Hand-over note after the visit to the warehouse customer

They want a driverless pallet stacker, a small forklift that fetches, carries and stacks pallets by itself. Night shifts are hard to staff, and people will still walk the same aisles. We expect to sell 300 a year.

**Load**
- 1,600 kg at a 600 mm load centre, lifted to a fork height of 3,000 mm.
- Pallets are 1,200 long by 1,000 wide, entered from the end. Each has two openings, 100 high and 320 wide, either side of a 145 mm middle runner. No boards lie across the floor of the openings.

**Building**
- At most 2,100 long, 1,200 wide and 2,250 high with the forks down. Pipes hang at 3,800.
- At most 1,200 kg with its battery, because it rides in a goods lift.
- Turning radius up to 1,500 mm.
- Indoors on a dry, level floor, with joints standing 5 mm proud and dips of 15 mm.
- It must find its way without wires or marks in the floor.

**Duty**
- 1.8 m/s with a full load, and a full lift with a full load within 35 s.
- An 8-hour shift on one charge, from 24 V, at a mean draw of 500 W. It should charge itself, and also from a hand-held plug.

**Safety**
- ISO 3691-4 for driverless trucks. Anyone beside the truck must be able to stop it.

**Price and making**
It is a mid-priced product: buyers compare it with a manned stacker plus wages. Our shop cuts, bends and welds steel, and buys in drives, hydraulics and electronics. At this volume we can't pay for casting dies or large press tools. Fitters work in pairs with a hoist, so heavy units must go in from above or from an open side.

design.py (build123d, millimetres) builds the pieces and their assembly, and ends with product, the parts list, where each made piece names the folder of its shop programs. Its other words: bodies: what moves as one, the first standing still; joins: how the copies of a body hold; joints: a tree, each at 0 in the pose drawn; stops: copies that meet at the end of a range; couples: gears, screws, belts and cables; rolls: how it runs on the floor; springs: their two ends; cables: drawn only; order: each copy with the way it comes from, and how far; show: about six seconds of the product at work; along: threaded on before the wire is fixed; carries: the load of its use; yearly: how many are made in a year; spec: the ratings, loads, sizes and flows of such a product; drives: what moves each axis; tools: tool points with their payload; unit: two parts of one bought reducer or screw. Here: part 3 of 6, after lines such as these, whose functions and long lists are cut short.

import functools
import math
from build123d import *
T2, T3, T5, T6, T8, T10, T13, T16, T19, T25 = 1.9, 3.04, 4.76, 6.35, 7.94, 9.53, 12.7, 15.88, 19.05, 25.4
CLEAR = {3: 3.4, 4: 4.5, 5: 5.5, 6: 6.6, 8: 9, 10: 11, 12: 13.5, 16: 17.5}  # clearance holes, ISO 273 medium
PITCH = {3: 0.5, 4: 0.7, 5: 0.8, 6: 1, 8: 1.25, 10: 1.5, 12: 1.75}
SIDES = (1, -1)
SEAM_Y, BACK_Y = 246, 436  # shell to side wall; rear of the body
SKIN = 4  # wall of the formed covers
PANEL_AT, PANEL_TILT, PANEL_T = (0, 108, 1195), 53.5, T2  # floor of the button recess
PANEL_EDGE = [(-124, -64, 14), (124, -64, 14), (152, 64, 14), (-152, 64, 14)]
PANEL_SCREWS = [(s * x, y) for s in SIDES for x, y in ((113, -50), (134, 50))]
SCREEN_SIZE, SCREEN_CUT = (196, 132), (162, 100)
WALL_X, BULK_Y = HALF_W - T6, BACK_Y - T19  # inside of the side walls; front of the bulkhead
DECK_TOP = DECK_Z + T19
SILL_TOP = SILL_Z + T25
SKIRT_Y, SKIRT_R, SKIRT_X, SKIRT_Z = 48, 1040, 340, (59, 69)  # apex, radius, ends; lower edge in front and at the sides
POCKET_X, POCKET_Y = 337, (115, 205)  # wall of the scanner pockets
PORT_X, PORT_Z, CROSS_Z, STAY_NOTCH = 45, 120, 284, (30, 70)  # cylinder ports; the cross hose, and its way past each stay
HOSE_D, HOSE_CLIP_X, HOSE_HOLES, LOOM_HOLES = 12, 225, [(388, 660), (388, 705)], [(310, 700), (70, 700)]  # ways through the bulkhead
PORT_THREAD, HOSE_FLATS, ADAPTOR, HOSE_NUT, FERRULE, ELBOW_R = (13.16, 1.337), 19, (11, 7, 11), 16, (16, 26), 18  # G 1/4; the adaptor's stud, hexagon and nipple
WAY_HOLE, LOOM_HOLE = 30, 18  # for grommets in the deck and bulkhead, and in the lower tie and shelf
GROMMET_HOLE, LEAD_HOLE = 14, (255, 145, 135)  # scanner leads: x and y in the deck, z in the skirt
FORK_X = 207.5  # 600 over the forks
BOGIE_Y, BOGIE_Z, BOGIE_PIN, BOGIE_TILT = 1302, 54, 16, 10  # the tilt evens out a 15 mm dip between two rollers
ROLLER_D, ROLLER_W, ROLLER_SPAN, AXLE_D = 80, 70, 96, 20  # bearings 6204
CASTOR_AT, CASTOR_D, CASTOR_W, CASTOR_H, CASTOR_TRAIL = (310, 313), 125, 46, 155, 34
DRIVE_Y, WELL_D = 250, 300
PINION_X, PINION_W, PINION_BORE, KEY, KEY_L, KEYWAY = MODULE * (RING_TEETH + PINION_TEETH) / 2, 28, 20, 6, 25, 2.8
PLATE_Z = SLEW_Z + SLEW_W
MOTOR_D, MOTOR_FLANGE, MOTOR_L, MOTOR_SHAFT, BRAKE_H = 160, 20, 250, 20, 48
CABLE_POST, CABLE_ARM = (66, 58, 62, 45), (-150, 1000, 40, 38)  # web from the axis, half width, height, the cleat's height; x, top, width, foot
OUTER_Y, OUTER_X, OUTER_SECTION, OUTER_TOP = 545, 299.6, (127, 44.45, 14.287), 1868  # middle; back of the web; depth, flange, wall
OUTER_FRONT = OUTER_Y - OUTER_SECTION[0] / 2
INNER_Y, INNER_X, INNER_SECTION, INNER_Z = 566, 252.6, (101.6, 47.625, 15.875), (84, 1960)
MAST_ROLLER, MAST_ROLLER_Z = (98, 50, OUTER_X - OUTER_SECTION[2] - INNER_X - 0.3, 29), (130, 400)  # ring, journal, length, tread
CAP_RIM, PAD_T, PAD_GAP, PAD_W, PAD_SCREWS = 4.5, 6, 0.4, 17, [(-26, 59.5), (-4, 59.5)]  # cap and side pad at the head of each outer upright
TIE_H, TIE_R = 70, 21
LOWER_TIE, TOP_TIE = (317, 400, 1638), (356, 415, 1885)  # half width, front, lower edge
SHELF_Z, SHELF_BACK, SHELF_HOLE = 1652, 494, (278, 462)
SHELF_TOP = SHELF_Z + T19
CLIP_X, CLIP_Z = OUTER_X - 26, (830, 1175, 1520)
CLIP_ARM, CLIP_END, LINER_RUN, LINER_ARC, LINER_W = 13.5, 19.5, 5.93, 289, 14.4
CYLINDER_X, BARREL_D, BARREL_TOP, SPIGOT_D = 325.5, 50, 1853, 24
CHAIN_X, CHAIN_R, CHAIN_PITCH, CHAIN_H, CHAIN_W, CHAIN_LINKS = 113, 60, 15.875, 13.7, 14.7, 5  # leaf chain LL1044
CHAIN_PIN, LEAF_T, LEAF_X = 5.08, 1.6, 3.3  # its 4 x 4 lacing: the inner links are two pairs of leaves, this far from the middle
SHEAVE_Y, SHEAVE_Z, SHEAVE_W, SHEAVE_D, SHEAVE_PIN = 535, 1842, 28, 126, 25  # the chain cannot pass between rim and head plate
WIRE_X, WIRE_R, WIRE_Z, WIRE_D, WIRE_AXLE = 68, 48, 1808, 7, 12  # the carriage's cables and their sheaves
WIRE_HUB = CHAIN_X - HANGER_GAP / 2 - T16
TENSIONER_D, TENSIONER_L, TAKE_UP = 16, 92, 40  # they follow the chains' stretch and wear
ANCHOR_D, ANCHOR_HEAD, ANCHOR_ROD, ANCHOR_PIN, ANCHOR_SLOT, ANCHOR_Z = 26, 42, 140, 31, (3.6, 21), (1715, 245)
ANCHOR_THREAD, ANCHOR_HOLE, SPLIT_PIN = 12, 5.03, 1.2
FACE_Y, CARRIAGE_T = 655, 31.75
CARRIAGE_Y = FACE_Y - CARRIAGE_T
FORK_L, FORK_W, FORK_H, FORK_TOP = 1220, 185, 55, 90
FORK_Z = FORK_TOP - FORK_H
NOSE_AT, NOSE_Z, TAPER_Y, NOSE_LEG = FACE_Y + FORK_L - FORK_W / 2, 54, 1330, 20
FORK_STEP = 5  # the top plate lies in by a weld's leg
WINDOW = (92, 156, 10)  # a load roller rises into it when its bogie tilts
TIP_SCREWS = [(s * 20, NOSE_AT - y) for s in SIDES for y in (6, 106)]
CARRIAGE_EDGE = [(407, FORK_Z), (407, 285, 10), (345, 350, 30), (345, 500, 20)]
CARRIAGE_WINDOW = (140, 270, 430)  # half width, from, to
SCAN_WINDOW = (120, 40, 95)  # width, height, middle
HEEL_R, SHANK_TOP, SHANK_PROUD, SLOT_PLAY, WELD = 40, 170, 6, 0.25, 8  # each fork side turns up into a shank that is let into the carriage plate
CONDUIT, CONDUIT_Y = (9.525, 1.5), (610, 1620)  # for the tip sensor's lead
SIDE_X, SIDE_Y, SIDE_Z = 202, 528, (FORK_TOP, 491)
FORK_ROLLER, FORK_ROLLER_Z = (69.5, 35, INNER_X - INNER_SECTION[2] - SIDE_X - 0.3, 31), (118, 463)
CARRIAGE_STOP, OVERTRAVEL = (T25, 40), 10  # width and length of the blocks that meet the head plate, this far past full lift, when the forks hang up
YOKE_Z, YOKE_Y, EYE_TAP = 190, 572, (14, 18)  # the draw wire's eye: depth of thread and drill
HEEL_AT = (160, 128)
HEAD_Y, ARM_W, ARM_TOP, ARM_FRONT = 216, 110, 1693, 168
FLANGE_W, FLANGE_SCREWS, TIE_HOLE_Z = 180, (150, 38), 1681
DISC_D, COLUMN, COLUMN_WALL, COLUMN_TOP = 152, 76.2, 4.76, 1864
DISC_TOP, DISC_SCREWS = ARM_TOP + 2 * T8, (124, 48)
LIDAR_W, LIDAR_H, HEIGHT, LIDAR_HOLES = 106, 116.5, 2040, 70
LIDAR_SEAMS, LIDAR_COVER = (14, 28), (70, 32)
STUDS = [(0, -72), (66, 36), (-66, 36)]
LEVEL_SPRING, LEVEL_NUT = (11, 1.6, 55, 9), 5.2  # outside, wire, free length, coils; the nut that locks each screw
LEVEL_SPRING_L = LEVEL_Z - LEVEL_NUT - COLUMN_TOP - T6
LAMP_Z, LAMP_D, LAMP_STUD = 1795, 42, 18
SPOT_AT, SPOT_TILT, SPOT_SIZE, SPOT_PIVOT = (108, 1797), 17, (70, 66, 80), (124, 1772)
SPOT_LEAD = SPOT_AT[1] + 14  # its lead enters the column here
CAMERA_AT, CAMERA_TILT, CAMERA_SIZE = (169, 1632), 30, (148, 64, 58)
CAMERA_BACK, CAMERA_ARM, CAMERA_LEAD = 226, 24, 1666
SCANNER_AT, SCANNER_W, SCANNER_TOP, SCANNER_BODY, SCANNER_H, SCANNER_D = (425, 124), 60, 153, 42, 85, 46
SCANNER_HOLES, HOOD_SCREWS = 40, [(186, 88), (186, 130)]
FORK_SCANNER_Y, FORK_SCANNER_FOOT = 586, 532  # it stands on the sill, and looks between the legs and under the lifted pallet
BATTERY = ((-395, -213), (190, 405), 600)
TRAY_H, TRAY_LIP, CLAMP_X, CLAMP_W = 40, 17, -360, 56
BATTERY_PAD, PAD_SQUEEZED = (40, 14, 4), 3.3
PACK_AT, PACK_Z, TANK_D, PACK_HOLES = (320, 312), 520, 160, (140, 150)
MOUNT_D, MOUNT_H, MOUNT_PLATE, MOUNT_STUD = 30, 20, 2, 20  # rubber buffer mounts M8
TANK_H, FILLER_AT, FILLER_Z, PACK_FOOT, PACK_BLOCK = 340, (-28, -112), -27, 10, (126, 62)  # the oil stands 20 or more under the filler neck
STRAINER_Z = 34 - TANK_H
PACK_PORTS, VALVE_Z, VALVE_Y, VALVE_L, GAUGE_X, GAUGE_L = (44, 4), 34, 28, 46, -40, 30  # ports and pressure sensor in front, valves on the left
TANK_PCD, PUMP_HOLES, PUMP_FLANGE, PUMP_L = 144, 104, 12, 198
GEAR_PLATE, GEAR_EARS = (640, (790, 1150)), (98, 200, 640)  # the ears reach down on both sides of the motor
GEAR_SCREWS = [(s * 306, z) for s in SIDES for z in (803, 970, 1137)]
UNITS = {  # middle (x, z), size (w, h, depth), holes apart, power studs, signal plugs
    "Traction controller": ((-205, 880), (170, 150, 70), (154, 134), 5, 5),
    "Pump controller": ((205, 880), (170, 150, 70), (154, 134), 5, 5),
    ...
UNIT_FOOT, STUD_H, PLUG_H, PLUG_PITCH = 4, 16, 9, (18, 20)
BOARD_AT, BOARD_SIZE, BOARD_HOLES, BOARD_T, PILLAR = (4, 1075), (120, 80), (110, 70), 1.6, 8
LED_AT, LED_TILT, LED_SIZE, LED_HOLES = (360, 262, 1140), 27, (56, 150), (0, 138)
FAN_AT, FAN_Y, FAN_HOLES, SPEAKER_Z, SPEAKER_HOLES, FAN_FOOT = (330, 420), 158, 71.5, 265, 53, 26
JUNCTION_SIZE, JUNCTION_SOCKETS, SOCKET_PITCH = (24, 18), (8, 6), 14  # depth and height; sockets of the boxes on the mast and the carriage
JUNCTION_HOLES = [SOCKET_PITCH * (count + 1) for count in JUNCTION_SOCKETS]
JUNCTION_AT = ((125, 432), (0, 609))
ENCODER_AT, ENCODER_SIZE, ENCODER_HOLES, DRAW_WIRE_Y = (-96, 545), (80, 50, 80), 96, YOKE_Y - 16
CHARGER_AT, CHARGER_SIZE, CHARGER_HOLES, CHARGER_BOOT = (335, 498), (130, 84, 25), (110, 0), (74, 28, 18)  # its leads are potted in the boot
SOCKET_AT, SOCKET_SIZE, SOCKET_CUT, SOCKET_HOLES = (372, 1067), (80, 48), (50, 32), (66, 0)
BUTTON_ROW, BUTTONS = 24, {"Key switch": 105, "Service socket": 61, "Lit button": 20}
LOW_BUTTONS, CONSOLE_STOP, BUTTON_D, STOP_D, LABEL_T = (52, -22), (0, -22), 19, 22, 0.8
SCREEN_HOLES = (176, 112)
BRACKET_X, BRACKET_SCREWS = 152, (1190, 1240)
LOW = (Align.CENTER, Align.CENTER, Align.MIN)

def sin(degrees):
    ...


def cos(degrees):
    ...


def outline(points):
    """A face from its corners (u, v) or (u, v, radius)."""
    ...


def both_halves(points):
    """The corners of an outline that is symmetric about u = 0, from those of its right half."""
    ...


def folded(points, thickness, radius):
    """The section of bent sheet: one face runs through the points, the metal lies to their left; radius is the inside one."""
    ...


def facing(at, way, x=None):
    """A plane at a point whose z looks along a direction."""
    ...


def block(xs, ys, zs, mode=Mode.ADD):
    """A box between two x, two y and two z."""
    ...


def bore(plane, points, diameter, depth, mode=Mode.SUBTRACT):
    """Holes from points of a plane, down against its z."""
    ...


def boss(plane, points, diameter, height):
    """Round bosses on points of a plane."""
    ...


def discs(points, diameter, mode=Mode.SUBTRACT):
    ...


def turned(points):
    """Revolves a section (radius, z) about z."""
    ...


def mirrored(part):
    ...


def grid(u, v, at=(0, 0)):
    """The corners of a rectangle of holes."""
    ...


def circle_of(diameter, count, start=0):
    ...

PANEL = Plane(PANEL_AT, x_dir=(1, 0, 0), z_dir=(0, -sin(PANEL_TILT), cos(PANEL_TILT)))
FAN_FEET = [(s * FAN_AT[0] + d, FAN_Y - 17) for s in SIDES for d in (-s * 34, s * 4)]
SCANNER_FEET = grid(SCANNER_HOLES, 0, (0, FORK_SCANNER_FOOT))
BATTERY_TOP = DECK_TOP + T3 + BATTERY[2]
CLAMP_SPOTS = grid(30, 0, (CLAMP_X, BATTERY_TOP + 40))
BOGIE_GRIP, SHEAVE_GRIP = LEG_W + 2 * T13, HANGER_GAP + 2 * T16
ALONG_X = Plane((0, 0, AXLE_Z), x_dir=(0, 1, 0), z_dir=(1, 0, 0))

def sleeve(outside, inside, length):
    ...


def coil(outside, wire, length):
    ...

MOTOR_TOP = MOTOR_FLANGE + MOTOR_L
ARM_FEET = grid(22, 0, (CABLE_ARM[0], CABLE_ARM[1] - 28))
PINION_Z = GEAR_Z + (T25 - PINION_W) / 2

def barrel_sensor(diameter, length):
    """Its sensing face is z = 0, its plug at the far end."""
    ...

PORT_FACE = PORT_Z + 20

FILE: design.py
def make_chain_anchor():
    """Its shoulder is z = 0; the chain's pin lies along x."""
    r, rod = ANCHOR_D / 2, ANCHOR_THREAD / 2
    with BuildPart() as anchor:
        turned([(0, -ANCHOR_ROD), (rod - 1.2, -ANCHOR_ROD), (rod, 1.2 - ANCHOR_ROD), (rod, 0), (r - 5, 0), (r, 8), (r, ANCHOR_HEAD), (0, ANCHOR_HEAD)])
        for x in (-LEAF_X, LEAF_X):
            block((x - ANCHOR_SLOT[0] / 2, x + ANCHOR_SLOT[0] / 2), (-r, r), (ANCHOR_HEAD - ANCHOR_SLOT[1], ANCHOR_HEAD), Mode.SUBTRACT)
        bore(Plane.YZ.offset(r), [(0, ANCHOR_PIN)], ANCHOR_HOLE, ANCHOR_D)
    return anchor.part


def make_anchor_pin():
    """A hardened chain pin with a head, in fourfold shear: a light drive fit in the anchor, so that it is the link that turns."""
    r, a = (ANCHOR_HOLE + 0.015) / 2, ANCHOR_D / 2
    with BuildPart() as pin:
        turned([(0, -a - 5), (r - 0.6, -a - 5), (r, -a - 4), (r, a), (4, a), (4, a + 2), (0, a + 2)])
        bore(Plane.XZ.offset(r), [(0, -a - 1.6)], SPLIT_PIN, 2 * r)
    return pin.part


def make_split_pin():
    """Its eye stands on z = 0; its legs are bent apart behind the pin. Its half-round wire is drawn flat"""
    wire, bend = 0.4, (0.2, -CHAIN_PIN - 0.4)
    with BuildPart() as pin:
        with BuildSketch(Plane.XZ):
            with BuildLine():
                Polyline((bend[0] + 4 * sin(60), bend[1] - 4 * cos(60)), bend, (0.2, 0), (0.8, 1), (0.8, 2.2), (-0.8, 2.2), (-0.8, 1), (-0.2, 0), (-bend[0], bend[1]), (-bend[0] - 3 * sin(60), bend[1] - 3 * cos(60)))
            trace(line_width=wire)
        extrude(amount=wire, both=True)
    return pin.part


def make_chain_end():
    """The links next to an anchor, which never reach the sheave; the chain runs on from the last pin."""
    with BuildPart() as chain:
        pins = [0, *(k * CHAIN_PITCH + 3 for k in range(1, CHAIN_LINKS + 1))]  # the end link is longer
        for k, (low, high) in enumerate(zip(pins, pins[1:])):
            for x, t in ((0, 2 * LEAF_T), *((s * (LEAF_X + 1.55 * LEAF_T), LEAF_T) for s in SIDES)) if k % 2 else ((s * LEAF_X, 2 * LEAF_T) for s in SIDES):
                with BuildSketch(Plane.YZ.offset(x)):
                    with Locations((0, (low + high) / 2)):
                        SlotCenterToCenter(high - low, CHAIN_H, rotation=90)
                extrude(amount=t / 2, both=True)
        bore(Plane.YZ.offset(CHAIN_W / 2), [(0, z) for z in pins[1:]], CHAIN_PIN, CHAIN_W, Mode.ADD)
        bore(Plane.YZ.offset(CHAIN_W / 2), [(0, 0)], CHAIN_PIN + 0.04, CHAIN_W)
    return chain.part


def clamp_head(z):
    """A wire loop from z up, and the jaws through which the cable passes."""
    with BuildSketch(Plane.XZ) as loop:
        add(outline(both_halves([(4, z), (13, z + 26), (13, z + 38)])))
        add(outline(both_halves([(2, z + 5), (10, z + 27), (10, z + 38)])), mode=Mode.SUBTRACT)
    extrude(loop.sketch, 1.5, both=True)
    with BuildSketch(Plane.XY.offset(z + 36)) as jaws:
        with Locations((0, 2)):
            RectangleRounded(28, 16, 4)
        discs([(0, 3)], WIRE_D + 0.2)
    extrude(jaws.sketch, 30)


def make_cable_clamp():
    """Strain relief on an M8 stud."""
    with BuildPart() as clamp:
        turned([(0, -14), (4, -14), (4, 0), (7, 0), (7, 6), (3.5, 6), (3.5, 34), (0, 34)])
        clamp_head(32)
    return clamp.part


def make_tensioner_barrel():
    r = TENSIONER_D / 2
    with BuildPart() as barrel:
        turned([(0, -TENSIONER_L), (r - 1, -TENSIONER_L), (r - 1, -T19), (r, -T19), (r, 0), (0, 0)])
        extrude(outline(circle_of(19 / cos(30), 6)), 5)
        bore(Plane.XY.offset(-4), [(0, 0)], 10.1, TENSIONER_L - 8)
        bore(Plane.XY.offset(5), [(0, 0)], 6.1, 9)
    return barrel.part


def make_tensioner_plunger():
    """The spring in the barrel draws it down."""
    with BuildPart() as plunger:
        turned([(0, 4 - TENSIONER_L), (5, 4 - TENSIONER_L), (5, -4 - TAKE_UP), (3, -4 - TAKE_UP), (3, 10), (0, 10)])
        clamp_head(8)
    return plunger.part


# ---------------------------------------------------------------- carriage and forks
SHANK_X = (FORK_W - T19) / 2


def make_carriage_plate():
    """The shanks stand in its slots, and each fork's top passes under the tongue between them; all are welded on both faces."""
    slot = T19 + 2 * SLOT_PLAY
    with BuildPart() as plate:
        with BuildSketch(Plane.XZ) as blank:
            add(outline(both_halves(CARRIAGE_EDGE)))
            with Locations(*grid(2 * FORK_X, 0)):
                Rectangle(2 * SHANK_X, 2 * FORK_TOP, mode=Mode.SUBTRACT)
                with Locations(*grid(2 * (SHANK_X + SLOT_PLAY), 0)):
                    SlotCenterToCenter(2 * SHANK_TOP, slot, rotation=90, mode=Mode.SUBTRACT)
            fillet(blank.vertices().group_by(Axis.Y)[0], 2)  # no sharp corner on the lower edge
            with Locations((0, sum(CARRIAGE_WINDOW[1:]) / 2)):
                RectangleRounded(2 * CARRIAGE_WINDOW[0], CARRIAGE_WINDOW[2] - CARRIAGE_WINDOW[1], 30, mode=Mode.SUBTRACT)
            with Locations((0, SCAN_WINDOW[2])):
                RectangleRounded(*SCAN_WINDOW[:2], 16, mode=Mode.SUBTRACT)
            discs(grid(2 * HEEL_AT[0], 0, (0, HEEL_AT[1])), 18)
        extrude(amount=CARRIAGE_T)
    return plate.part


def make_carriage_side():
    with BuildPart() as side:
        with BuildSketch(Plane.YZ):
            add(outline([(SIDE_Y, SIDE_Z[0], 12), (CARRIAGE_Y, SIDE_Z[0]), (CARRIAGE_Y, SIDE_Z[1]), (SIDE_Y, SIDE_Z[1], 12)]))
        extrude(amount=T19 / 2, both=True)
    return side.part


def make_carriage_stop():
    """Flush with the side's front edge; it keeps the rollers in their tracks and the chains' ends off the sheaves."""
    with BuildPart() as stop:
        with BuildSketch():
            Rectangle(*CARRIAGE_STOP)
        extrude(amount=-T19)
    return stop.part


def make_chain_yoke():
    with BuildPart() as yoke:
        with BuildSketch():
            add(outline(both_halves([(SIDE_X - T19, YOKE_Y), (SIDE_X - T19, CARRIAGE_Y)])))
            discs(grid(2 * CHAIN_X, 0, (0, SHEAVE_Y + CHAIN_R)), CLEAR[12])
            discs(grid(2 * WIRE_X, 0, (0, SHEAVE_Y + WIRE_R + 3)), TENSIONER_D)
            discs(grid(JUNCTION_HOLES[1], 0, JUNCTION_AT[1]), 4)
        extrude(amount=T19)
        bore(Plane.XZ.offset(-YOKE_Y), [(ENCODER_AT[0], T19 / 2)], 6, EYE_TAP[0])
        bore(Plane.XZ.offset(-YOKE_Y), [(ENCODER_AT[0], T19 / 2)], 6 - PITCH[6], EYE_TAP[1])
    return yoke.part

def make_fork_top():
    half, tongue, heel = FORK_W / 2 - FORK_STEP, FORK_W / 2 - T19 - SLOT_PLAY, FACE_Y + HEEL_R + 4
    with BuildPart() as top:
        with BuildSketch():
            add(outline(both_halves([(tongue, CARRIAGE_Y + WELD), (tongue, heel, 4), (half, heel + 8), (half, NOSE_AT + half, half)])))
            with Locations((0, BOGIE_Y)):
                RectangleRounded(*WINDOW, mode=Mode.SUBTRACT)
        extrude(amount=-T8)
        with Locations(*TIP_SCREWS):
            CounterSinkHole(CLEAR[4] / 2, 4.6, counter_sink_angle=90)
    return top.part


def make_fork_side():
    """Blade, heel and shank in one piece; the heel's curve is ground smooth."""
    top, end, back = FORK_TOP - T8, NOSE_AT - NOSE_LEG, CARRIAGE_Y - SHANK_PROUD
    with BuildPart() as side:
        with BuildSketch(Plane.YZ):
            add(outline([(back, FORK_Z, 5), (TAPER_Y, FORK_Z, 500), (end, NOSE_Z), (end, top), (FACE_Y, top, HEEL_R), (FACE_Y, SHANK_TOP), (back, SHANK_TOP, 5)]))
        extrude(amount=T19 / 2, both=True)
    return side.part


def make_fork_nose():
    """About the middle of its curve."""
    r, h = FORK_W / 2, FORK_TOP - T8 - NOSE_Z
    with BuildPart() as nose:
        with BuildSketch():
            for radius, mode in ((r, Mode.ADD), (r - T8, Mode.SUBTRACT)):
                add(outline(both_halves([(radius, -NOSE_LEG), (radius, radius, radius)])), mode=mode)
        extrude(amount=h)
        bore(facing((0, r + 1, h / 2), (0, 1, 0)), [(0, 0)], 14, T8 + 3)  # the tip sensor looks through it
    return nose.part


def make_fork_conduit():
    return sleeve(CONDUIT[0], CONDUIT[0] - 2 * CONDUIT[1], CONDUIT_Y[1] - CONDUIT_Y[0])


def make_tip_sensor():
    """A photoelectric sensor in its guard, under the fork's top at z = 0."""
    with BuildPart() as sensor:
        block((-27, 27), (NOSE_AT - 114, NOSE_AT + 2), (-8, 0))
        block((-11, 11), (NOSE_AT - 30, NOSE_AT + 76), (-24, 0))
        boss(facing((0, NOSE_AT + 76, -14), (0, 1, 0)), [(0, 0)], 12, 4)
        bore(Plane.XY, TIP_SCREWS, 4, 8)
    return sensor.part


def make_heel_sensor():
    return barrel_sensor(18, 58)


def socket_row(count):
    return [(SOCKET_PITCH * (k - (count - 1) / 2), 0) for k in range(count)]


def junction_box(which):
    (d, h), holes = JUNCTION_SIZE, JUNCTION_HOLES[which]
    with BuildPart() as box:
        with BuildSketch():
            RectangleRounded(holes + 12, d, 4)
            discs(grid(holes, 0), CLEAR[4])
        extrude(amount=h - 6)
        boss(Plane.XY.offset(h - 6), socket_row(JUNCTION_SOCKETS[which]), 10, 6)
    return box.part


def make_mast_junction_box():
    """Its last socket takes the trunk cable."""
    return junction_box(0)


def make_carriage_junction_box():
    return junction_box(1)


def make_height_encoder():
    w, d, h = ENCODER_SIZE
    with BuildPart() as encoder:
        with BuildSketch():
            RectangleRounded(ENCODER_HOLES + 16, d, 4)
            discs(grid(ENCODER_HOLES, 0), CLEAR[5])
        extrude(amount=UNIT_FOOT)
        with BuildSketch(Plane.XZ):
            add(outline(both_halves([(w / 2, 0), (w / 2, h, 14)])))
        extrude(amount=d / 2, both=True)
        boss(Plane.XY.offset(h), [(0, DRAW_WIRE_Y - ENCODER_AT[1])], 10, 12)
    return encoder.part


def make_wire_eye():
    """The draw wire's eye, on an M6 stud along -z."""
    with BuildPart() as eye:
        turned([(0, -12), (3, -12), (3, 0), (6, 0), (6, 4), (3, 4), (3, 10), (0, 10)])
        with Locations(Pos(0, 0, 16) * Rot(90, 0, 0)):
            Torus(5, 2)
    return eye.part


# ---------------------------------------------------------------- sensor head: heights are from the floor
FLANGE_Y = LOWER_TIE[1] - T8
SPOT = Plane((0, *SPOT_AT), x_dir=(1, 0, 0), z_dir=(0, -cos(SPOT_TILT), -sin(SPOT_TILT)))
CAMERA = Plane((0, *CAMERA_AT), x_dir=(1, 0, 0), z_dir=(0, -cos(CAMERA_TILT), -sin(CAMERA_TILT)))
SPOT_SCREWS = [(0, 1722), (0, 1742)]


def make_arm_flange():
    with BuildPart() as flange:
        with BuildSketch(Plane.XZ):
            RectangleRounded(FLANGE_W, TIE_H, 5)
            discs(grid(*FLANGE_SCREWS), CLEAR[8])
            discs([(0, TIE_HOLE_Z - LOWER_TIE[2] - TIE_H / 2)], LOOM_HOLE + 6)
        extrude(amount=T8)
    return flange.part


def make_sensor_arm():
    half, low = ARM_W / 2, LOWER_TIE[2] + 3
    with BuildPart() as arm:
        extrude(Plane.XZ.offset(-FLANGE_Y) * folded([(half, low), (half, ARM_TOP), (-half, ARM_TOP), (-half, low)], T3, 4), FLANGE_Y - ARM_FRONT, dir=(0, -1, 0))
        with BuildSketch(Plane.YZ):  # the flanges taper toward the front
            add(outline([(ARM_FRONT, low), (FLANGE_Y - 50, low), (FLANGE_Y - 130, ARM_TOP - 13), (ARM_FRONT, ARM_TOP - 13)]))
        extrude(amount=ARM_W, both=True, mode=Mode.SUBTRACT)
        bore(Plane.XY.offset(ARM_TOP), [(0, HEAD_Y + 14)], 24, T3)
    return arm.part


def disc(hole):
    with BuildPart() as plate:
        with BuildSketch():
            Circle(DISC_D / 2)
            discs([(0, 14)], 24)
            discs(grid(*DISC_SCREWS), hole)
        extrude(amount=T8)
    return plate.part


def make_head_disc():
    return disc(CLEAR[6])


def make_column_foot():
    return disc(6)


def make_sensor_column():
    with BuildPart() as column:
        with BuildSketch():
            RectangleRounded(COLUMN, COLUMN, 2 * COLUMN_WALL)
            RectangleRounded(COLUMN - 2 * COLUMN_WALL, COLUMN - 2 * COLUMN_WALL, COLUMN_WALL, mode=Mode.SUBTRACT)
        extrude(amount=COLUMN_TOP - DISC_TOP)
        bore(Plane.YZ.offset(COLUMN / 2), [(0, LAMP_Z - DISC_TOP)], CLEAR[16], COLUMN)
        front = Plane.XZ.offset(COLUMN / 2)
        bore(front, [(x, z - DISC_TOP) for x, z in SPOT_SCREWS], 5, COLUMN_WALL)
        bore(front, [(0, SPOT_LEAD - DISC_TOP)], GROMMET_HOLE, COLUMN_WALL)
    return column.part


def three_ears(hole):
    add(outline([(16, -86, 12), (80, 24, 12), (80, 50, 12), (-80, 50, 12), (-80, 24, 12), (-16, -86, 12)]))
    discs(STUDS, hole)
    discs([(0, 14)], 20)


def make_column_cap():
    with BuildPart() as cap:
        with BuildSketch():
            three_ears(6)
        extrude(amount=T6)
    return cap.part


def make_levelling_plate():
    with BuildPart() as plate:
        with BuildSketch():
            three_ears(CLEAR[6])
            discs(grid(LIDAR_HOLES, LIDAR_HOLES), CLEAR[5])
        extrude(amount=T5)
    return plate.part


def make_levelling_spring():
    return coil(*LEVEL_SPRING[:2], LEVEL_SPRING_L)


def make_navigation_lidar():
    with BuildPart() as lidar:
        with BuildSketch():
            RectangleRounded(LIDAR_W, LIDAR_W, 14)
        extrude(amount=58)
        chamfer(lidar.edges().group_by(Axis.Z)[-1], 10)
        for z in LIDAR_SEAMS:
            with BuildSketch(Plane.XY.offset(z)):
                Rectangle(LIDAR_W, LIDAR_W)
                RectangleRounded(LIDAR_W - 2, LIDAR_W - 2, 13, mode=Mode.SUBTRACT)
            extrude(amount=1.5, mode=Mode.SUBTRACT)
        with BuildSketch(Plane.XZ.offset(LIDAR_W / 2 - 2)):  # the plug cover
            with Locations((0, LIDAR_COVER[1] / 2 + 4)):
                RectangleRounded(*LIDAR_COVER, 4)
        extrude(amount=6)
        turned([(0, 58), (41, 58), (41, 62), (35, 64), (31, LIDAR_H - 8), (42, LIDAR_H - 7), (42, LIDAR_H - 4), (34, LIDAR_H), (0, LIDAR_H)])
        bore(Plane.XY.offset(10), grid(LIDAR_HOLES, LIDAR_HOLES), 5, 10)
    return lidar.part


def make_signal_lamp():
    r = LAMP_D / 2
    with BuildPart() as lamp:
        turned([(0, -LAMP_STUD), (8, -LAMP_STUD), (8, 0), (r + 3, 0), (r + 3, 8), (r, 8), (r, 38, 17), (0, 38)])
    return lamp.part


def make_spot_bracket():
    half, back = SPOT_SIZE[0] / 2 + T3, HEAD_Y - COLUMN / 2
    y, z = SPOT_PIVOT
    with BuildPart() as bracket:
        extrude(Plane.XY.offset(DISC_TOP + 5) * folded([(half, y - 20), (half, back), (-half, back), (-half, y - 20)], T3, 3), z + 14 - DISC_TOP - 5)
        with BuildSketch(Plane.YZ):
            add(outline([(y - 20, DISC_TOP), (back - 22, DISC_TOP), (back - 22, DISC_TOP + 5), (y - 20, z - 16)]))
        extrude(amount=half, both=True, mode=Mode.SUBTRACT)
        bore(Plane.YZ.offset(half), [SPOT_PIVOT], CLEAR[6], 2 * half)
        bore(Plane.XZ.offset(T3 - back), SPOT_SCREWS, CLEAR[5], T3)
    return bracket.part


def make_spot_lamp():
    """Blue warning spot; it shines along z."""
    w, h, d = SPOT_SIZE
    pivot = SPOT.to_local_coords(Vector(0, *SPOT_PIVOT))
    with BuildPart() as lamp:
        with BuildSketch(Plane.XY.offset(-d / 2)):
            RectangleRounded(w, h, 4)
        extrude(amount=d)
        with BuildSketch(Plane.XY.offset(d / 2)):
            RectangleRounded(w - 10, h - 10, 3)
            RectangleRounded(w - 16, h - 16, 3, mode=Mode.SUBTRACT)
        extrude(amount=-3, mode=Mode.SUBTRACT)
        for side in SIDES:
            bore(facing((side * w / 2, pivot.Y, pivot.Z), (side, 0, 0)), [(0, 0)], 6, 10)
    return lamp.part


def make_camera_bracket():
    half, (y, z) = CAMERA_SIZE[0] / 2 + T2 + T3, CAMERA_AT
    with BuildPart() as bracket:
        extrude(Plane.XY.offset(z - CAMERA_ARM / 2) * folded([(half, y - 12), (half, CAMERA_BACK), (-half, CAMERA_BACK), (-half, y - 12)], T3, 3), CAMERA_ARM)
        with BuildSketch(Plane.XZ.offset(-CAMERA_BACK)):  # its back rises into the arm
            add(outline(both_halves([(44, z), (44, ARM_TOP - T3)])))
            discs([(0, CAMERA_LEAD)], GROMMET_HOLE)
        extrude(amount=T3)
        bore(Plane.YZ.offset(half), [CAMERA_AT], CLEAR[5], 2 * half)
    return bracket.part


def make_camera_hood():
    """In the camera's coordinates."""
    w, h, d = CAMERA_SIZE
    half, top = w / 2 + T2, h / 2 + T2 + 2
    with BuildPart() as hood:
        extrude(Plane.XY.offset(-d / 2) * folded([(half, -h / 2), (half, top), (-half, top), (-half, -h / 2)], T2, 2), d + 5)
        bore(Plane.YZ.offset(half), [(0, 0)], CLEAR[5], 2 * half)
    return hood.part


def make_obstacle_camera():
    w, h, d = CAMERA_SIZE
    with BuildPart() as camera:
        with BuildSketch(Plane.XY.offset(-d / 2)):
            RectangleRounded(w, h, 3)
        extrude(amount=d + 3)
        for side in SIDES:
            bore(facing((side * w / 2, 0, 0), (side, 0, 0)), [(0, 0)], 5, 10)
    return camera.part


# ---------------------------------------------------------------- scanners
def make_safety_scanner():
    """It hangs from its back at z = 0, the optics lowest."""
    r = SCANNER_D / 2
    with BuildPart() as scanner:
        with BuildSketch():
            RectangleRounded(SCANNER_W, SCANNER_W, 4)
        extrude(amount=-SCANNER_BODY)
        turned([(0, -SCANNER_BODY), (r - 2, -SCANNER_BODY), (r - 1, 12 - SCANNER_H), (r + 1, 11 - SCANNER_H), (r + 1, 4 - SCANNER_H), (r - 3, -SCANNER_H), (0, -SCANNER_H)])
        for way in ((0, -1, 0), (1, 0, 0), (-1, 0, 0)):  # display and plug recesses
            with BuildSketch(facing(Vector(way) * (SCANNER_W / 2) + Vector(0, 0, -20), way, (-way[1], way[0], 0))):
                RectangleRounded(34, 14, 3)
            extrude(amount=-2, mode=Mode.SUBTRACT)
        bore(Plane.XY, grid(SCANNER_HOLES, 0), 3, 8)
    return scanner.part


def scanner_place(side):
    return Pos(side * SCANNER_AT[0], SCANNER_AT[1], SCANNER_TOP) * Rot(0, 0, side * 45)


def scanner_hood():
    (x, y), top, reach = SCANNER_AT, SCANNER_TOP + T3, 48
    back = POCKET_Y[1] - 8
    with BuildPart() as hood:
        extrude(Plane.XZ.offset(-back) * folded([(POCKET_X, SKIRT_Z[1] + 4), (POCKET_X, top), (x + reach, top)][::-1], T3, 3), back - y + reach, dir=(0, -1, 0))
        with BuildSketch():
            add(outline([(POCKET_X, POCKET_Y[0]), (x - reach + 9, POCKET_Y[0], 3), (x, y - reach, 4), (x + reach, y, 4), (x + reach - back + y, back, 4), (POCKET_X, back)]))
        extrude(amount=top, mode=Mode.INTERSECT)
        bore(Plane.YZ.offset(POCKET_X + T3), HOOD_SCREWS, CLEAR[6], T3)
        bore(Plane.YZ.offset(POCKET_X + T3), [LEAD_HOLE[1:]], GROMMET_HOLE, T3)
        with Locations(*(scanner_place(1) * Pos(*p, T3) for p in grid(SCANNER_HOLES, 0))):
            CounterSinkHole(CLEAR[3] / 2, 3.4, T3, counter_sink_angle=90)
    return hood.part


def make_right_scanner_hood():
    return scanner_hood()


def make_left_scanner_hood():
    return mirrored(scanner_hood())


def make_fork_scanner_bracket():
    top, web = SCANNER_TOP + T3, FORK_SCANNER_Y - SCANNER_W / 2 - 4
    with BuildPart() as bracket:
        section = [(FORK_SCANNER_FOOT - 10, SILL_TOP), (web, SILL_TOP), (web, SCANNER_TOP), (FORK_SCANNER_Y + SCANNER_W / 2 - 4, SCANNER_TOP)]
        extrude(Plane.YZ * folded(section, T3, 3), SCANNER_W / 2 + 2, both=True)
        bore(Plane.XY.offset(SILL_TOP + T3), SCANNER_FEET, CLEAR[6], T3)
        with Locations(*grid(SCANNER_HOLES, 0, (0, FORK_SCANNER_Y))):
            with Locations((0, 0, top)):
                CounterSinkHole(CLEAR[3] / 2, 3.4, T3, counter_sink_angle=90)
    return bracket.part


# ---------------------------------------------------------------- supply, hydraulics and electrics
GEAR = Plane.XZ.offset(T10 - BULK_Y)  # face of the electrical plate
PILLAR_SPOTS = grid(*BOARD_HOLES, BOARD_AT)


def make_battery():
    (x0, x1), (y0, y1), h = BATTERY
    with BuildPart() as battery:
        with BuildSketch():
            add(outline([(x0, y0, 6), (x1, y0, 6), (x1, y1, 6), (x0, y1, 6)]))
        extrude(amount=h)
        block((x1 - 80, x1 - 20), (y0 + 30, y0 + 70), (h, h + 24))  # power plug
        boss(Plane.XY.offset(h), [(x1 - 50, y0 + 95), (x0 + 30, y0 + 50)], 20, 14)  # CAN and charging plugs
        with BuildSketch(Plane.XZ.offset(-(y0 + y1) / 2 - 20)):  # lifting handle
            add(outline([(x0 + 30, h), (x1 - 30, h), (x1 - 30, h + 34, 12), (x0 + 30, h + 34, 12)]))
            add(outline([(x0 + 38, h), (x1 - 38, h), (x1 - 38, h + 26, 6), (x0 + 38, h + 26, 6)]), mode=Mode.SUBTRACT)
        extrude(amount=8, both=True)
    return battery.part


def make_battery_tray():
    (x0, x1), (y0, y1), _ = BATTERY
    with BuildPart() as tray:
        play = 3 + T3
        extrude(Plane.XZ.offset(4 - y1) * folded([(x0 - play, TRAY_H), (x0 - play, 0), (x1 + play, 0), (x1 + play, TRAY_H)], T3, 3), y1 - y0 - 8, dir=(0, -1, 0))
        extrude(Plane.YZ.offset(x0 + 8) * folded([(y0 - play, TRAY_LIP), (y0 - play, 0), (y1 + play, 0), (y1 + play, TRAY_H)], T3, 3), x1 - x0 - 16, dir=(1, 0, 0))
    return tray.part


def make_battery_clamp():
    with BuildPart() as clamp:
        extrude(Plane.YZ * folded([(BULK_Y - 60, 0), (BULK_Y, 0), (BULK_Y, 56)], T5, 5), CLAMP_W / 2, both=True)
        with BuildSketch(Plane.XZ.offset(-BULK_Y)):  # it is pressed down on its pad, then screwed tight
            with Locations(*((x - CLAMP_X, z - BATTERY_TOP - PAD_SQUEEZED) for x, z in CLAMP_SPOTS)):
                SlotOverall(CLEAR[8] + 6, CLEAR[8], rotation=90)
        extrude(amount=T5, mode=Mode.SUBTRACT)
    return clamp.part


def make_battery_pad():
    with BuildPart() as pad:
        with BuildSketch():
            RectangleRounded(*BATTERY_PAD[:2], 3)
        extrude(amount=-BATTERY_PAD[2])
    return pad.part


def make_pack_bracket():
    """A ring round the tank, open toward the front."""
    edge, right, back = (PACK_HOLES[1] + MOUNT_D) / 2, WALL_X - PACK_AT[0], BULK_Y - PACK_AT[1]
    with BuildPart() as bracket:
        with BuildSketch():
            add(outline([(-edge, -edge, 8), (-55, -edge), (-55, 0), (55, 0), (55, -edge), (right, -edge, 8), (right, back), (-edge, back)]))
            discs([(0, 0)], TANK_D + 6)
            discs(grid(*PACK_HOLES), 8)
        extrude(amount=-T19)
    return bracket.part


def make_mount_lower_plate():
    """The end plate of a rubber mount, with its stud along -z."""
    r = MOUNT_D / 2 - 0.3
    with BuildPart() as plate:
        turned([(0, -MOUNT_STUD), (3.04, -MOUNT_STUD), (4, 0.96 - MOUNT_STUD), (4, 0), (r, 0), (r, MOUNT_PLATE), (0, MOUNT_PLATE)])
    return plate.part


def make_mount_upper_plate():
    return mirror(make_mount_lower_plate(), Plane.XY.offset(MOUNT_H / 2))


def make_mount_rubber():
    with BuildPart() as rubber:
        boss(Plane.XY.offset(MOUNT_PLATE), [(0, 0)], MOUNT_D, MOUNT_H - 2 * MOUNT_PLATE)
    return rubber.part


def make_pack_manifold():
    """Foot plate, valve block with its lowering coil, and the gear pump in the tank; z = 0 seats on the mounts."""
    with BuildPart() as manifold:
        with BuildSketch():
            RectangleRounded(PACK_HOLES[0] + 26, PACK_HOLES[1] + 26, 10)
            discs(grid(*PACK_HOLES), CLEAR[8])
        extrude(amount=PACK_FOOT)
        with BuildSketch():
            RectangleRounded(PACK_BLOCK[0], PACK_BLOCK[0], 8)
        extrude(amount=PACK_BLOCK[1])
        front, left = facing((0, -PACK_BLOCK[0] / 2, VALVE_Z), (0, -1, 0), (1, 0, 0)), facing((-PACK_BLOCK[0] / 2, 0, VALVE_Z), (-1, 0, 0), (0, 1, 0))
        boss(left, [(VALVE_Y, 0)], 36, VALVE_L)  # proportional lowering valve
        boss(left, [(-VALVE_Y, 0)], 22, 30)  # relief valve
        boss(front, [(GAUGE_X, 0)], 20, GAUGE_L)  # pressure sensor
        bore(front, [(x, 0) for x in PACK_PORTS], PORT_THREAD[0], ADAPTOR[0] + 2)
        bore(Plane.XY.offset(PACK_FOOT), circle_of(TANK_PCD, 4), CLEAR[5], PACK_FOOT)
        bore(Plane.XY.offset(PACK_BLOCK[1]), grid(PUMP_HOLES, PUMP_HOLES), 6, 16)
        block((-35, 35), (-40, 40), (-85, 0))
        bore(Plane.XY.offset(-85), [(0, 0)], 30, TANK_H - 100, Mode.ADD)  # suction pipe
    return manifold.part


def make_pack_tank():
    r, low = TANK_D / 2, -TANK_H
    with BuildPart() as tank:
        turned([(0, low), (r, low, 14), (r, 0), (r - 16, 0), (r - 16, -14), (r - 3, -14), (r - 3, low + 3, 11), (0, low + 3)])
        bore(Plane.XY, circle_of(TANK_PCD, 4), 5, 12)
        neck, reach = facing((*FILLER_AT, FILLER_Z), (*FILLER_AT, 0)), math.hypot(*FILLER_AT) - r  # filler neck and its breather cap, above the oil
        bore(neck, [(0, 0)], 24, reach + 2, Mode.ADD)
        boss(Plane.XY.offset(FILLER_Z - 14), [FILLER_AT], 26, 32)
        boss(Plane.XY.offset(FILLER_Z + 18), [FILLER_AT], 34, 18)
        bore(neck, [(0, 0)], 18, reach + 6)
        bore(Plane.XY.offset(FILLER_Z + 33), [FILLER_AT], 20, 44)
        bore(Plane.XY.offset(FILLER_Z + 36), [FILLER_AT], 2, 3)
        foot = facing((0, -r - 6, STRAINER_Z), (0, -1, 0), (1, 0, 0))  # the suction strainer screws in from the front, with the drain cock in its head
        bore(foot, [(0, 0)], 34, r + 6 - 15.2, Mode.ADD)
        extrude(foot * outline(circle_of(41 / cos(30), 6)), 10)
        boss(foot, [(0, 0)], 14, 26)
    return tank.part


def make_pump_motor():
    with BuildPart() as motor:
        with BuildSketch():
            RectangleRounded(PACK_BLOCK[0], PACK_BLOCK[0], 8)
            discs(grid(PUMP_HOLES, PUMP_HOLES), CLEAR[6])
        extrude(amount=PUMP_FLANGE)
        turned([(0, 0), (57, 0), (57, 160), (60, 160), (60, PUMP_L, 10), (0, PUMP_L)])
        boss(Plane.XY.offset(PUMP_L), [(x, 0) for x in (-30, 0, 30)], 8, STUD_H)
    return motor.part


def make_electrical_plate():
    (w, (low, high)), (inner, outer, foot) = GEAR_PLATE, GEAR_EARS
    with BuildPart() as plate:
        with BuildSketch(Plane.XZ):
            add(outline(both_halves([(inner, low, 8), (inner, foot, 8), (outer, foot, 8), (outer, low, 8), (w / 2, low, 8), (w / 2, high, 8)])))
            discs(GEAR_SCREWS, CLEAR[8])
            discs([p for at, _, holes, *_ in UNITS.values() for p in grid(*holes, at)] + ARM_FEET, 5)
            discs(PILLAR_SPOTS, 3)
        extrude(amount=T10)
    return plate.part


def terminals(name):
    """Where a unit's power studs and its signal plugs stand on its face."""
    _, (w, h, _), holes, studs, plugs = UNITS[name]
    across, down = PLUG_PITCH
    columns, top = min(plugs, (w - (6 if holes[1] else 32)) // across), h / 2 - 26 if holes[1] else down / 2
    return ([((k - (studs - 1) / 2) * min(30, (w - 6) / studs), 31 - h / 2 if holes[1] else 0) for k in range(studs)],
            [((k % columns - (columns - 1) / 2) * across, top - k // columns * down) for k in range(plugs)])


def unit_case(name, fins=0):
    """A bought unit on its foot plate, with power studs, signal plugs or cooling fins on its face."""
    _, (w, h, d), holes, *_ = UNITS[name]
    studs, plugs = terminals(name)
    with BuildPart() as unit:
        with BuildSketch():
            RectangleRounded(w, h, 4)
            discs(grid(*holes), CLEAR[5])
        extrude(amount=UNIT_FOOT)
        with BuildSketch(Plane.XY.offset(UNIT_FOOT)):
            RectangleRounded(*((w - 2, h - 30) if holes[1] else (w - 30, h - 2)), 5)
        extrude(amount=d - UNIT_FOOT)
        for spot in studs:
            boss(Plane.XY.offset(d), [spot], 15, 5)
            boss(Plane.XY.offset(d), [spot], 8, STUD_H)
        for x, y in plugs:
            block((x - 7, x + 7), (y - 8, y + 8), (d, d + PLUG_H))
        for k in range(fins):
            x = (k - (fins - 1) / 2) * (w - 16) / fins
            block((x - 1.2, x + 1.2), (20 - h / 2, plugs[-1][1] - 14), (d, d + 7))
    return unit.part


def make_motor_controller():
    return unit_case("Traction controller")


def make_steering_drive():
    return unit_case("Steering drive")


def make_main_contactor():
    return unit_case("Main contactor")


def make_main_fuse():
    return unit_case("Main fuse")


def make_branch_fuse():
    return unit_case("Steering fuse")


def make_robot_controller():
    return unit_case("Robot controller", fins=16)


def make_safety_controller():
    return unit_case("Safety controller")


def make_precharge_resistor():
    return unit_case("Precharge resistor")


def make_terminal_strip():
    return unit_case("Terminal strip")


def make_ethernet_switch():
    return unit_case("Ethernet switch", fins=3)


def make_converter():
    return unit_case("Converter", fins=7)


def bare_board(size, holes):
    with BuildPart() as board:
        with BuildSketch():
            Rectangle(*size)
            discs(grid(*holes), 3.2)
        extrude(amount=BOARD_T)
    return board.part


def make_output_board():
    return bare_board(BOARD_SIZE, BOARD_HOLES)


def make_led_board():
    return bare_board(LED_SIZE, LED_HOLES)


def make_board_pillar():
    with BuildPart() as pillar:
        with BuildSketch():
            RegularPolygon(2.75, 6, major_radius=False)
        extrude(amount=PILLAR)
        bore(Plane.XY, [(0, 0)], 3, 5, Mode.ADD)
        bore(Plane.XY.offset(PILLAR), [(0, 0)], 3, 6)
    return pillar.part


def led_plane(side):
    return Plane((side * LED_AT[0], *LED_AT[1:]), x_dir=(side, 0, 0), z_dir=(0, -sin(LED_TILT), cos(LED_TILT)))


def make_led_bracket():
    half = LED_SIZE[1] / 2 + 3
    with BuildPart() as bracket:
        with BuildSketch():
            add(outline([(-14, -half, 6), (14, -half, 6), (20, -35, 10), (WALL_X - LED_AT[0], -16), (WALL_X - LED_AT[0], 16), (20, 35, 10), (14, half, 6), (-14, half, 6)]))
            discs(grid(*LED_HOLES), 3)
        extrude(amount=T5 / 2, both=True)
    return bracket.part


def fan_bracket():
    x, top = FAN_AT[0], FAN_AT[1] + 44
    with BuildPart() as bracket:
        extrude(Plane.YZ.offset(x) * folded([(FAN_Y - FAN_FOOT, DECK_TOP), (FAN_Y, DECK_TOP), (FAN_Y, top)], T5, 5), 44, both=True)
        with BuildSketch():  # the foot keeps inside the shell's corner
            add(outline([(x + 14, FAN_Y - FAN_FOOT), (x + 44, FAN_Y - FAN_FOOT), (x + 44, FAN_Y - 10)]))
        extrude(amount=top, mode=Mode.SUBTRACT)
        face = Plane.XZ.offset(T5 - FAN_Y)
        bore(face, [FAN_AT], 76, T5)
        bore(face, [(x, SPEAKER_Z)], 56, T5)
        bore(face, grid(FAN_HOLES, FAN_HOLES, FAN_AT) + grid(SPEAKER_HOLES, SPEAKER_HOLES, (x, SPEAKER_Z)), 4, T5)
        bore(Plane.XY.offset(DECK_TOP + T5), FAN_FEET[:2], CLEAR[6], T5)
    return bracket.part


def make_right_fan_bracket():
    return fan_bracket()


def make_left_fan_bracket():
    return mirrored(fan_bracket())


def make_fan():
    with BuildPart() as fan:
        with BuildSketch():
            RectangleRounded(80, 80, 4)
            discs([(0, 0)], 76)
            discs(grid(FAN_HOLES, FAN_HOLES), CLEAR[4])
        extrude(amount=25)
        Cylinder(16, 23, align=LOW)
        Box(78, 4, 2, align=LOW)
        for k in range(7):
            with Locations(Rot(0, 0, 360 * k / 7) * Pos(25, 0, 13) * Rot(40, 0, 0)):
                Box(21, 20, 1.2)
    return fan.part


def make_speaker():
    with BuildPart() as speaker:
        with BuildSketch():
            RectangleRounded(66, 66, 6)
            discs(grid(SPEAKER_HOLES, SPEAKER_HOLES), CLEAR[4])
        extrude(amount=3)
        turned([(0, 3), (30, 3), (18, 14), (18, 24), (0, 24)])
        Cone(27, 8, 9, align=LOW, mode=Mode.SUBTRACT)
    return speaker.part


def make_charging_block():
    w, h, d = CHARGER_SIZE
    with BuildPart() as shoe:
        with BuildSketch():
            add(outline(both_halves([(w / 2, 0), (w / 2, 10), (w / 2 - 22, 10), (w / 2 - 30, d - 2)])))
        extrude(amount=h / 2, both=True)
        for z in (-20, 20):  # contact strips
            block((-34, 34), (d - 2, d), (z - 13, z + 13))
        foot = facing((0, 10, 0), (0, 1, 0), (1, 0, 0))
        bore(foot, grid(*CHARGER_HOLES), CLEAR[6], 10)
        with BuildSketch(Plane.XZ):
            RectangleRounded(*CHARGER_BOOT[:2], 6)
        extrude(amount=CHARGER_BOOT[2])
    return shoe.part


def make_charging_socket():
    with BuildPart() as socket:
        with BuildSketch():
            RectangleRounded(*SOCKET_SIZE, 5)
            discs(grid(*SOCKET_HOLES), CLEAR[4])
        extrude(amount=3)
        with BuildSketch():
            RectangleRounded(*SOCKET_CUT, 3)
        extrude(amount=-42)
        bore(Plane.XY.offset(3), grid(22, 0), 17, 22)
        boss(Plane.XY.offset(-19), grid(22, 0), 8, 16)
    return socket.part


# ---------------------------------------------------------------- console
BUTTON_SPOTS = {name: grid(2 * x, 0, (0, BUTTON_ROW)) for name, x in BUTTONS.items()} | {"Push button": grid(2 * LOW_BUTTONS[0], 0, (0, LOW_BUTTONS[1]))}


def make_button_plate():
    with BuildPart() as plate:
        with BuildSketch():
            add(outline(PANEL_EDGE))
            discs(PANEL_SCREWS, CLEAR[4])
            discs([p for spots in BUTTON_SPOTS.values() for p in spots], BUTTON_D + 0.3)
            discs([CONSOLE_STOP], STOP_D + 0.3)
        extrude(amount=PANEL_T)
    return plate.part


def console_bracket():
    """A web from the bulkhead forward, with a flange under the button plate's screws."""
    under_hood, x = PANEL.offset(-SKIN - 0.1), BRACKET_X
    spot = lambda up, down: tuple(under_hood.from_local_coords((0, up, -down)))[1:]
    low, high = BRACKET_SCREWS[0] - 16, BRACKET_SCREWS[1] + 16
    with BuildPart() as bracket:
        with BuildSketch(Plane.YZ.offset(x)):
            add(outline([spot(-60, 12), spot(-60, 32), (200, low, 60), (BULK_Y - 12, low), (BULK_Y - 12, high), (200, high - 22, 20), spot(58, 32), spot(58, 12)]))
        extrude(amount=-T5)
        across = Plane(under_hood.from_local_coords((0, 58, 0)), x_dir=(1, 0, 0), z_dir=-under_hood.y_dir)
        extrude(across * folded([(x, -12), (x, 0), (x - 50, 0)], T5, 5), 118, dir=across.z_dir)
        extrude(Plane.XY.offset(low) * folded([(x, BULK_Y - 12), (x, BULK_Y), (x - 34, BULK_Y)], T5, 5), high - low)
        extrude(under_hood.offset(1) * outline([(90, -36), (126, -20, 6), (126, 60), (90, 60)]), -T5 - 2, mode=Mode.SUBTRACT)
        bore(under_hood, PANEL_SCREWS[:2], 4, T5)
        bore(Plane.XZ.offset(T5 - BULK_Y), [(x - 22, z) for z in BRACKET_SCREWS], CLEAR[6], T5)
    return bracket.part


def make_right_console_bracket():
    return console_bracket()


def make_left_console_bracket():
    return mirrored(console_bracket())


def make_touchscreen():
    with BuildPart() as screen:
        with BuildSketch():
            RectangleRounded(*SCREEN_SIZE, 4)
        extrude(amount=5)
        with BuildSketch(Plane.XY.offset(5)):
            Rectangle(156, 92)
        extrude(amount=-0.6, mode=Mode.SUBTRACT)
        with BuildSketch():
            RectangleRounded(SCREEN_CUT[0] - 2, SCREEN_CUT[1] - 2, 4)
        extrude(amount=-28)
        bore(Plane.XY.offset(4.6), grid(*SCREEN_HOLES), 3, 4.6)
    return screen.part


def panel_unit(head):
    """A 19 mm panel unit from the section of its head."""
    turned([(0, -30), (8, -30), (8, -16), (BUTTON_D / 2, -16), (BUTTON_D / 2, 0), *head])


def make_key_switch():
    with BuildPart() as switch:
        panel_unit([(12, 0), (12, 4), (10, 7), (0, 7)])
        block((-2, 2), (-9, 9), (7, 17))
    return switch.part


def make_service_socket():
    with BuildPart() as socket:
        panel_unit([(13, 0), (13, 3), (11.5, 3), (11.5, 6), (13, 6), (13, 15, 2), (0, 15)])  # with its dust cap and tether
        block((-2.5, 2.5), (-30, 0), (13.5, 16.5))
    return socket.part


def make_lit_button():
    with BuildPart() as button:
        panel_unit([(11, 0), (11, 1.5), (9.5, 3), (7, 3), (7, 2), (6, 2), (6, 3.5), (0, 3.5)])
    return button.part


def make_push_button():
    with BuildPart() as button:
        panel_unit([(12.5, 0), (12.5, 5), (11, 7), (9, 7), (9, 10, 1.5), (0, 10)])
    return button.part


def ring_nut(thread, flats, height):
    with BuildPart() as nut:
        with BuildSketch():
            RegularPolygon(flats / 2, 6, major_radius=False)
            discs([(0, 0)], thread)
        extrude(amount=-height)
    return nut.part


def make_sensor_nut():
    return ring_nut(12, 17, 4)


def make_heel_sensor_nut():
    return ring_nut(18, 24, 4)


def grommet(hole, inside, length):
    """Its flange lies on z = 0."""
    r = hole / 2
    with BuildPart() as part:
        turned([(inside / 2, -length), (r - 0.5, -length), (r + 0.2, 1 - length), (r + 0.2, 0), (r + 2.5, 0), (r + 2.5, 2, 1), (inside / 2, 2, 1)])
    return part.part


def make_grommet():
    return grommet(GROMMET_HOLE, 9, 10)


def make_loom_grommet():
    return grommet(LOOM_HOLE, 14, 20)


def make_large_grommet():
    return grommet(WAY_HOLE, 24, 20)


def make_lamp_nut():
    return ring_nut(16, 24, 13)


def make_panel_nut():
    return ring_nut(BUTTON_D, 22, 3)


def make_stop_body():
    with BuildPart() as body:
        turned([(0, -44), (10.5, -44), (10.5, -15), (STOP_D / 2, -15), (STOP_D / 2, 0), (13, 0), (13, 5), (0, 5)])
    return body.part


def make_stop_head():
    with BuildPart() as head:
        turned([(0, 5), (11.5, 5), (11.5, 15), (17, 23), (17, 26), (12, 28), (0, 29)])
    return head.part


def make_stop_nut():
    return ring_nut(STOP_D, 26, 5)


def make_stop_label():
    with BuildPart() as label:
        turned([(STOP_D / 2 + 0.2, 0), (25, 0), (25, LABEL_T), (STOP_D / 2 + 0.2, LABEL_T)])
    return label.part


def make_aerial():
    with BuildPart() as aerial:
        turned([(0, -12), (3, -12), (3, 0), (5.5, 0), (5.5, 14), (4, 28), (2.8, 112, 2), (0, 112)])
    return aerial.part


def make_aerial_nut():
    return ring_nut(6, 10, 3)


# ---------------------------------------------------------------- standard screws and nuts
def hex_socket(top, flats, depth):
    extrude(Plane.XY.offset(top) * outline(circle_of(flats / cos(30), 6)), -depth, mode=Mode.SUBTRACT)


CAP_HEADS = {3: (5.5, 2.5), 4: (7, 3), 5: (8.5, 4), 6: (10, 5), 8: (13, 6), 10: (16, 8), 12: (18, 10)}  # head, key
BUTTON_HEADS = {3: (5.7, 2), 4: (7.6, 2.5), 5: (9.5, 3), 6: (10.5, 4), 8: (14, 5)}

@functools.cache
def make_screw(standard, d, length):
    r = d / 2
    shank = [(0, -length), (r - 0.1 * d, -length), (r, 0.1 * d - length)]
    with BuildPart() as screw:
        if standard == "ISO4762":
            head, key = CAP_HEADS[d]
            turned([*shank, (r, 0), (head / 2, 0), (head / 2, 0.9 * d), (head / 2 - 0.1 * d, d), (0, d)])
            hex_socket(d, key, 0.55 * d)
        elif standard.startswith("ISO7380"):
            head, key = BUTTON_HEADS[d]
            rim = [(head / 2, 0), (head / 2, 0.08 * d)] if standard == "ISO7380" else [(1.18 * d, 0), (1.18 * d, 0.2 * d), (0.45 * head, 0.2 * d)]
            turned([*shank, (r, 0), *rim, (0.36 * head, 0.4 * d), (0.22 * head, 0.55 * d), (0, 0.55 * d)])
            hex_socket(0.55 * d, key, 0.33 * d)
        else:
            turned([*shank, (r, -0.62 * d), (1.12 * d, 0), (0, 0)])
            hex_socket(0, BUTTON_HEADS[d][1], 0.4 * d)
    return screw.part


def hex_nut(d, flats, height):
    with BuildPart() as nut:
        with BuildSketch():
            RegularPolygon(flats / 2, 6, major_radius=False)
            discs([(0, 0)], d)
        extrude(amount=height)
    return nut.part


def make_anchor_nut():
    return hex_nut(12, 18, 10.8)


def make_pack_nut():
    with BuildPart() as nut:
        add(hex_nut(8, 13, 6.8))
        turned([(4, 6.8), (6.1, 6.8), (6.1, 8.3), (5.2, 9.2), (4, 9.2)])  # the crown that holds the nylon ring
    return nut.part


def make_levelling_nut():
    return hex_nut(6, 10, LEVEL_NUT)


# ---------------------------------------------------------------- places
UP, DOWN, RIGHT, LEFT, FRONT, BACK = (0, 0, 1), (0, 0, -1), (1, 0, 0), (-1, 0, 0), (0, -1, 0), (0, 1, 0)
DRIVE = Pos(0, DRIVE_Y, 0)
WHEEL = DRIVE * ALONG_X.location
CHAIN_YS = (SHEAVE_Y - CHAIN_R, SHEAVE_Y + CHAIN_R)
ANCHORS = [(s * CHAIN_X, y, z) for y, z in zip(CHAIN_YS, ANCHOR_Z) for s in SIDES]  # two on the shelf, two on the yoke
ANCHOR_SEATS = (SHELF_Z, SHELF_Z, YOKE_Z, YOKE_Z)
CLAMPS, TENSIONERS = ([Pos(s * WIRE_X, SHEAVE_Y + way * (WIRE_R + 3), z) * Rot(0, 0, 90 + 90 * way) for s in SIDES] for way, z in ((-1, SHELF_TOP), (1, YOKE_Z + T19)))
CLIPS = [facing((CLIP_X + CLIP_ARM, OUTER_FRONT, z), FRONT, LEFT) for z in CLIP_Z] + [facing((s * HOSE_CLIP_X, BACK_Y, CROSS_Z), BACK, UP) for s in SIDES]
BOGIES = [(s * FORK_X, BOGIE_Y, BOGIE_Z) for s in SIDES]
BOGIE_PINS = [facing((s * (FORK_X + BOGIE_GRIP / 2), BOGIE_Y, BOGIE_Z), (s, 0, 0), BACK) for s in SIDES]
LOAD_ROLLERS = [(x, y + t * ROLLER_SPAN / 2, ROLLER_D / 2) for x, y, _ in BOGIES for t in SIDES]
CASTORS = [(s * CASTOR_AT[0], CASTOR_AT[1], CASTOR_H) for s in SIDES]
CASTOR_WHEELS = [(x, y + CASTOR_TRAIL, CASTOR_D / 2) for x, y, _ in CASTORS]
MAST_ROLLERS = [facing((s * INNER_X, OUTER_Y, z), (s, 0, 0), BACK) for s in SIDES for z in MAST_ROLLER_Z]
FORK_ROLLERS = [facing((s * SIDE_X, INNER_Y, z), (s, 0, 0), BACK) for s in SIDES for z in FORK_ROLLER_Z]
SHEAVES = [facing((s * CHAIN_X, SHEAVE_Y, SHEAVE_Z), (s, 0, 0), BACK) for s in SIDES]
SHEAVE_PINS = [facing((s * WIRE_HUB, SHEAVE_Y, SHEAVE_Z), (-s, 0, 0), BACK) for s in SIDES]
CABLE_SHEAVES = [facing((s * WIRE_X, SHEAVE_Y, WIRE_Z), (s, 0, 0), BACK) for s in SIDES]
PINION = DRIVE * Pos(PINION_X, 0, PINION_Z)
BRAKE_Z = PLATE_Z + MOTOR_TOP
CLEATS = [Pos(CABLE_ARM[0], DRIVE_Y, CABLE_ARM[1]) * Rot(0, 0, 90), facing((-CABLE_POST[0], DRIVE_Y, BRAKE_Z + BRAKE_H + CABLE_POST[3]), LEFT, BACK).location]
PADS = [Pos(s * OUTER_X, OUTER_Y + PAD_SCREWS[0][1], OUTER_TOP + T13) * Rot(0, 0, 90 - 90 * s) for s in SIDES]
CYLINDER_PORTS = [Pos(s * (CYLINDER_X + PORT_X), OUTER_Y, PORT_FACE) for s in SIDES]
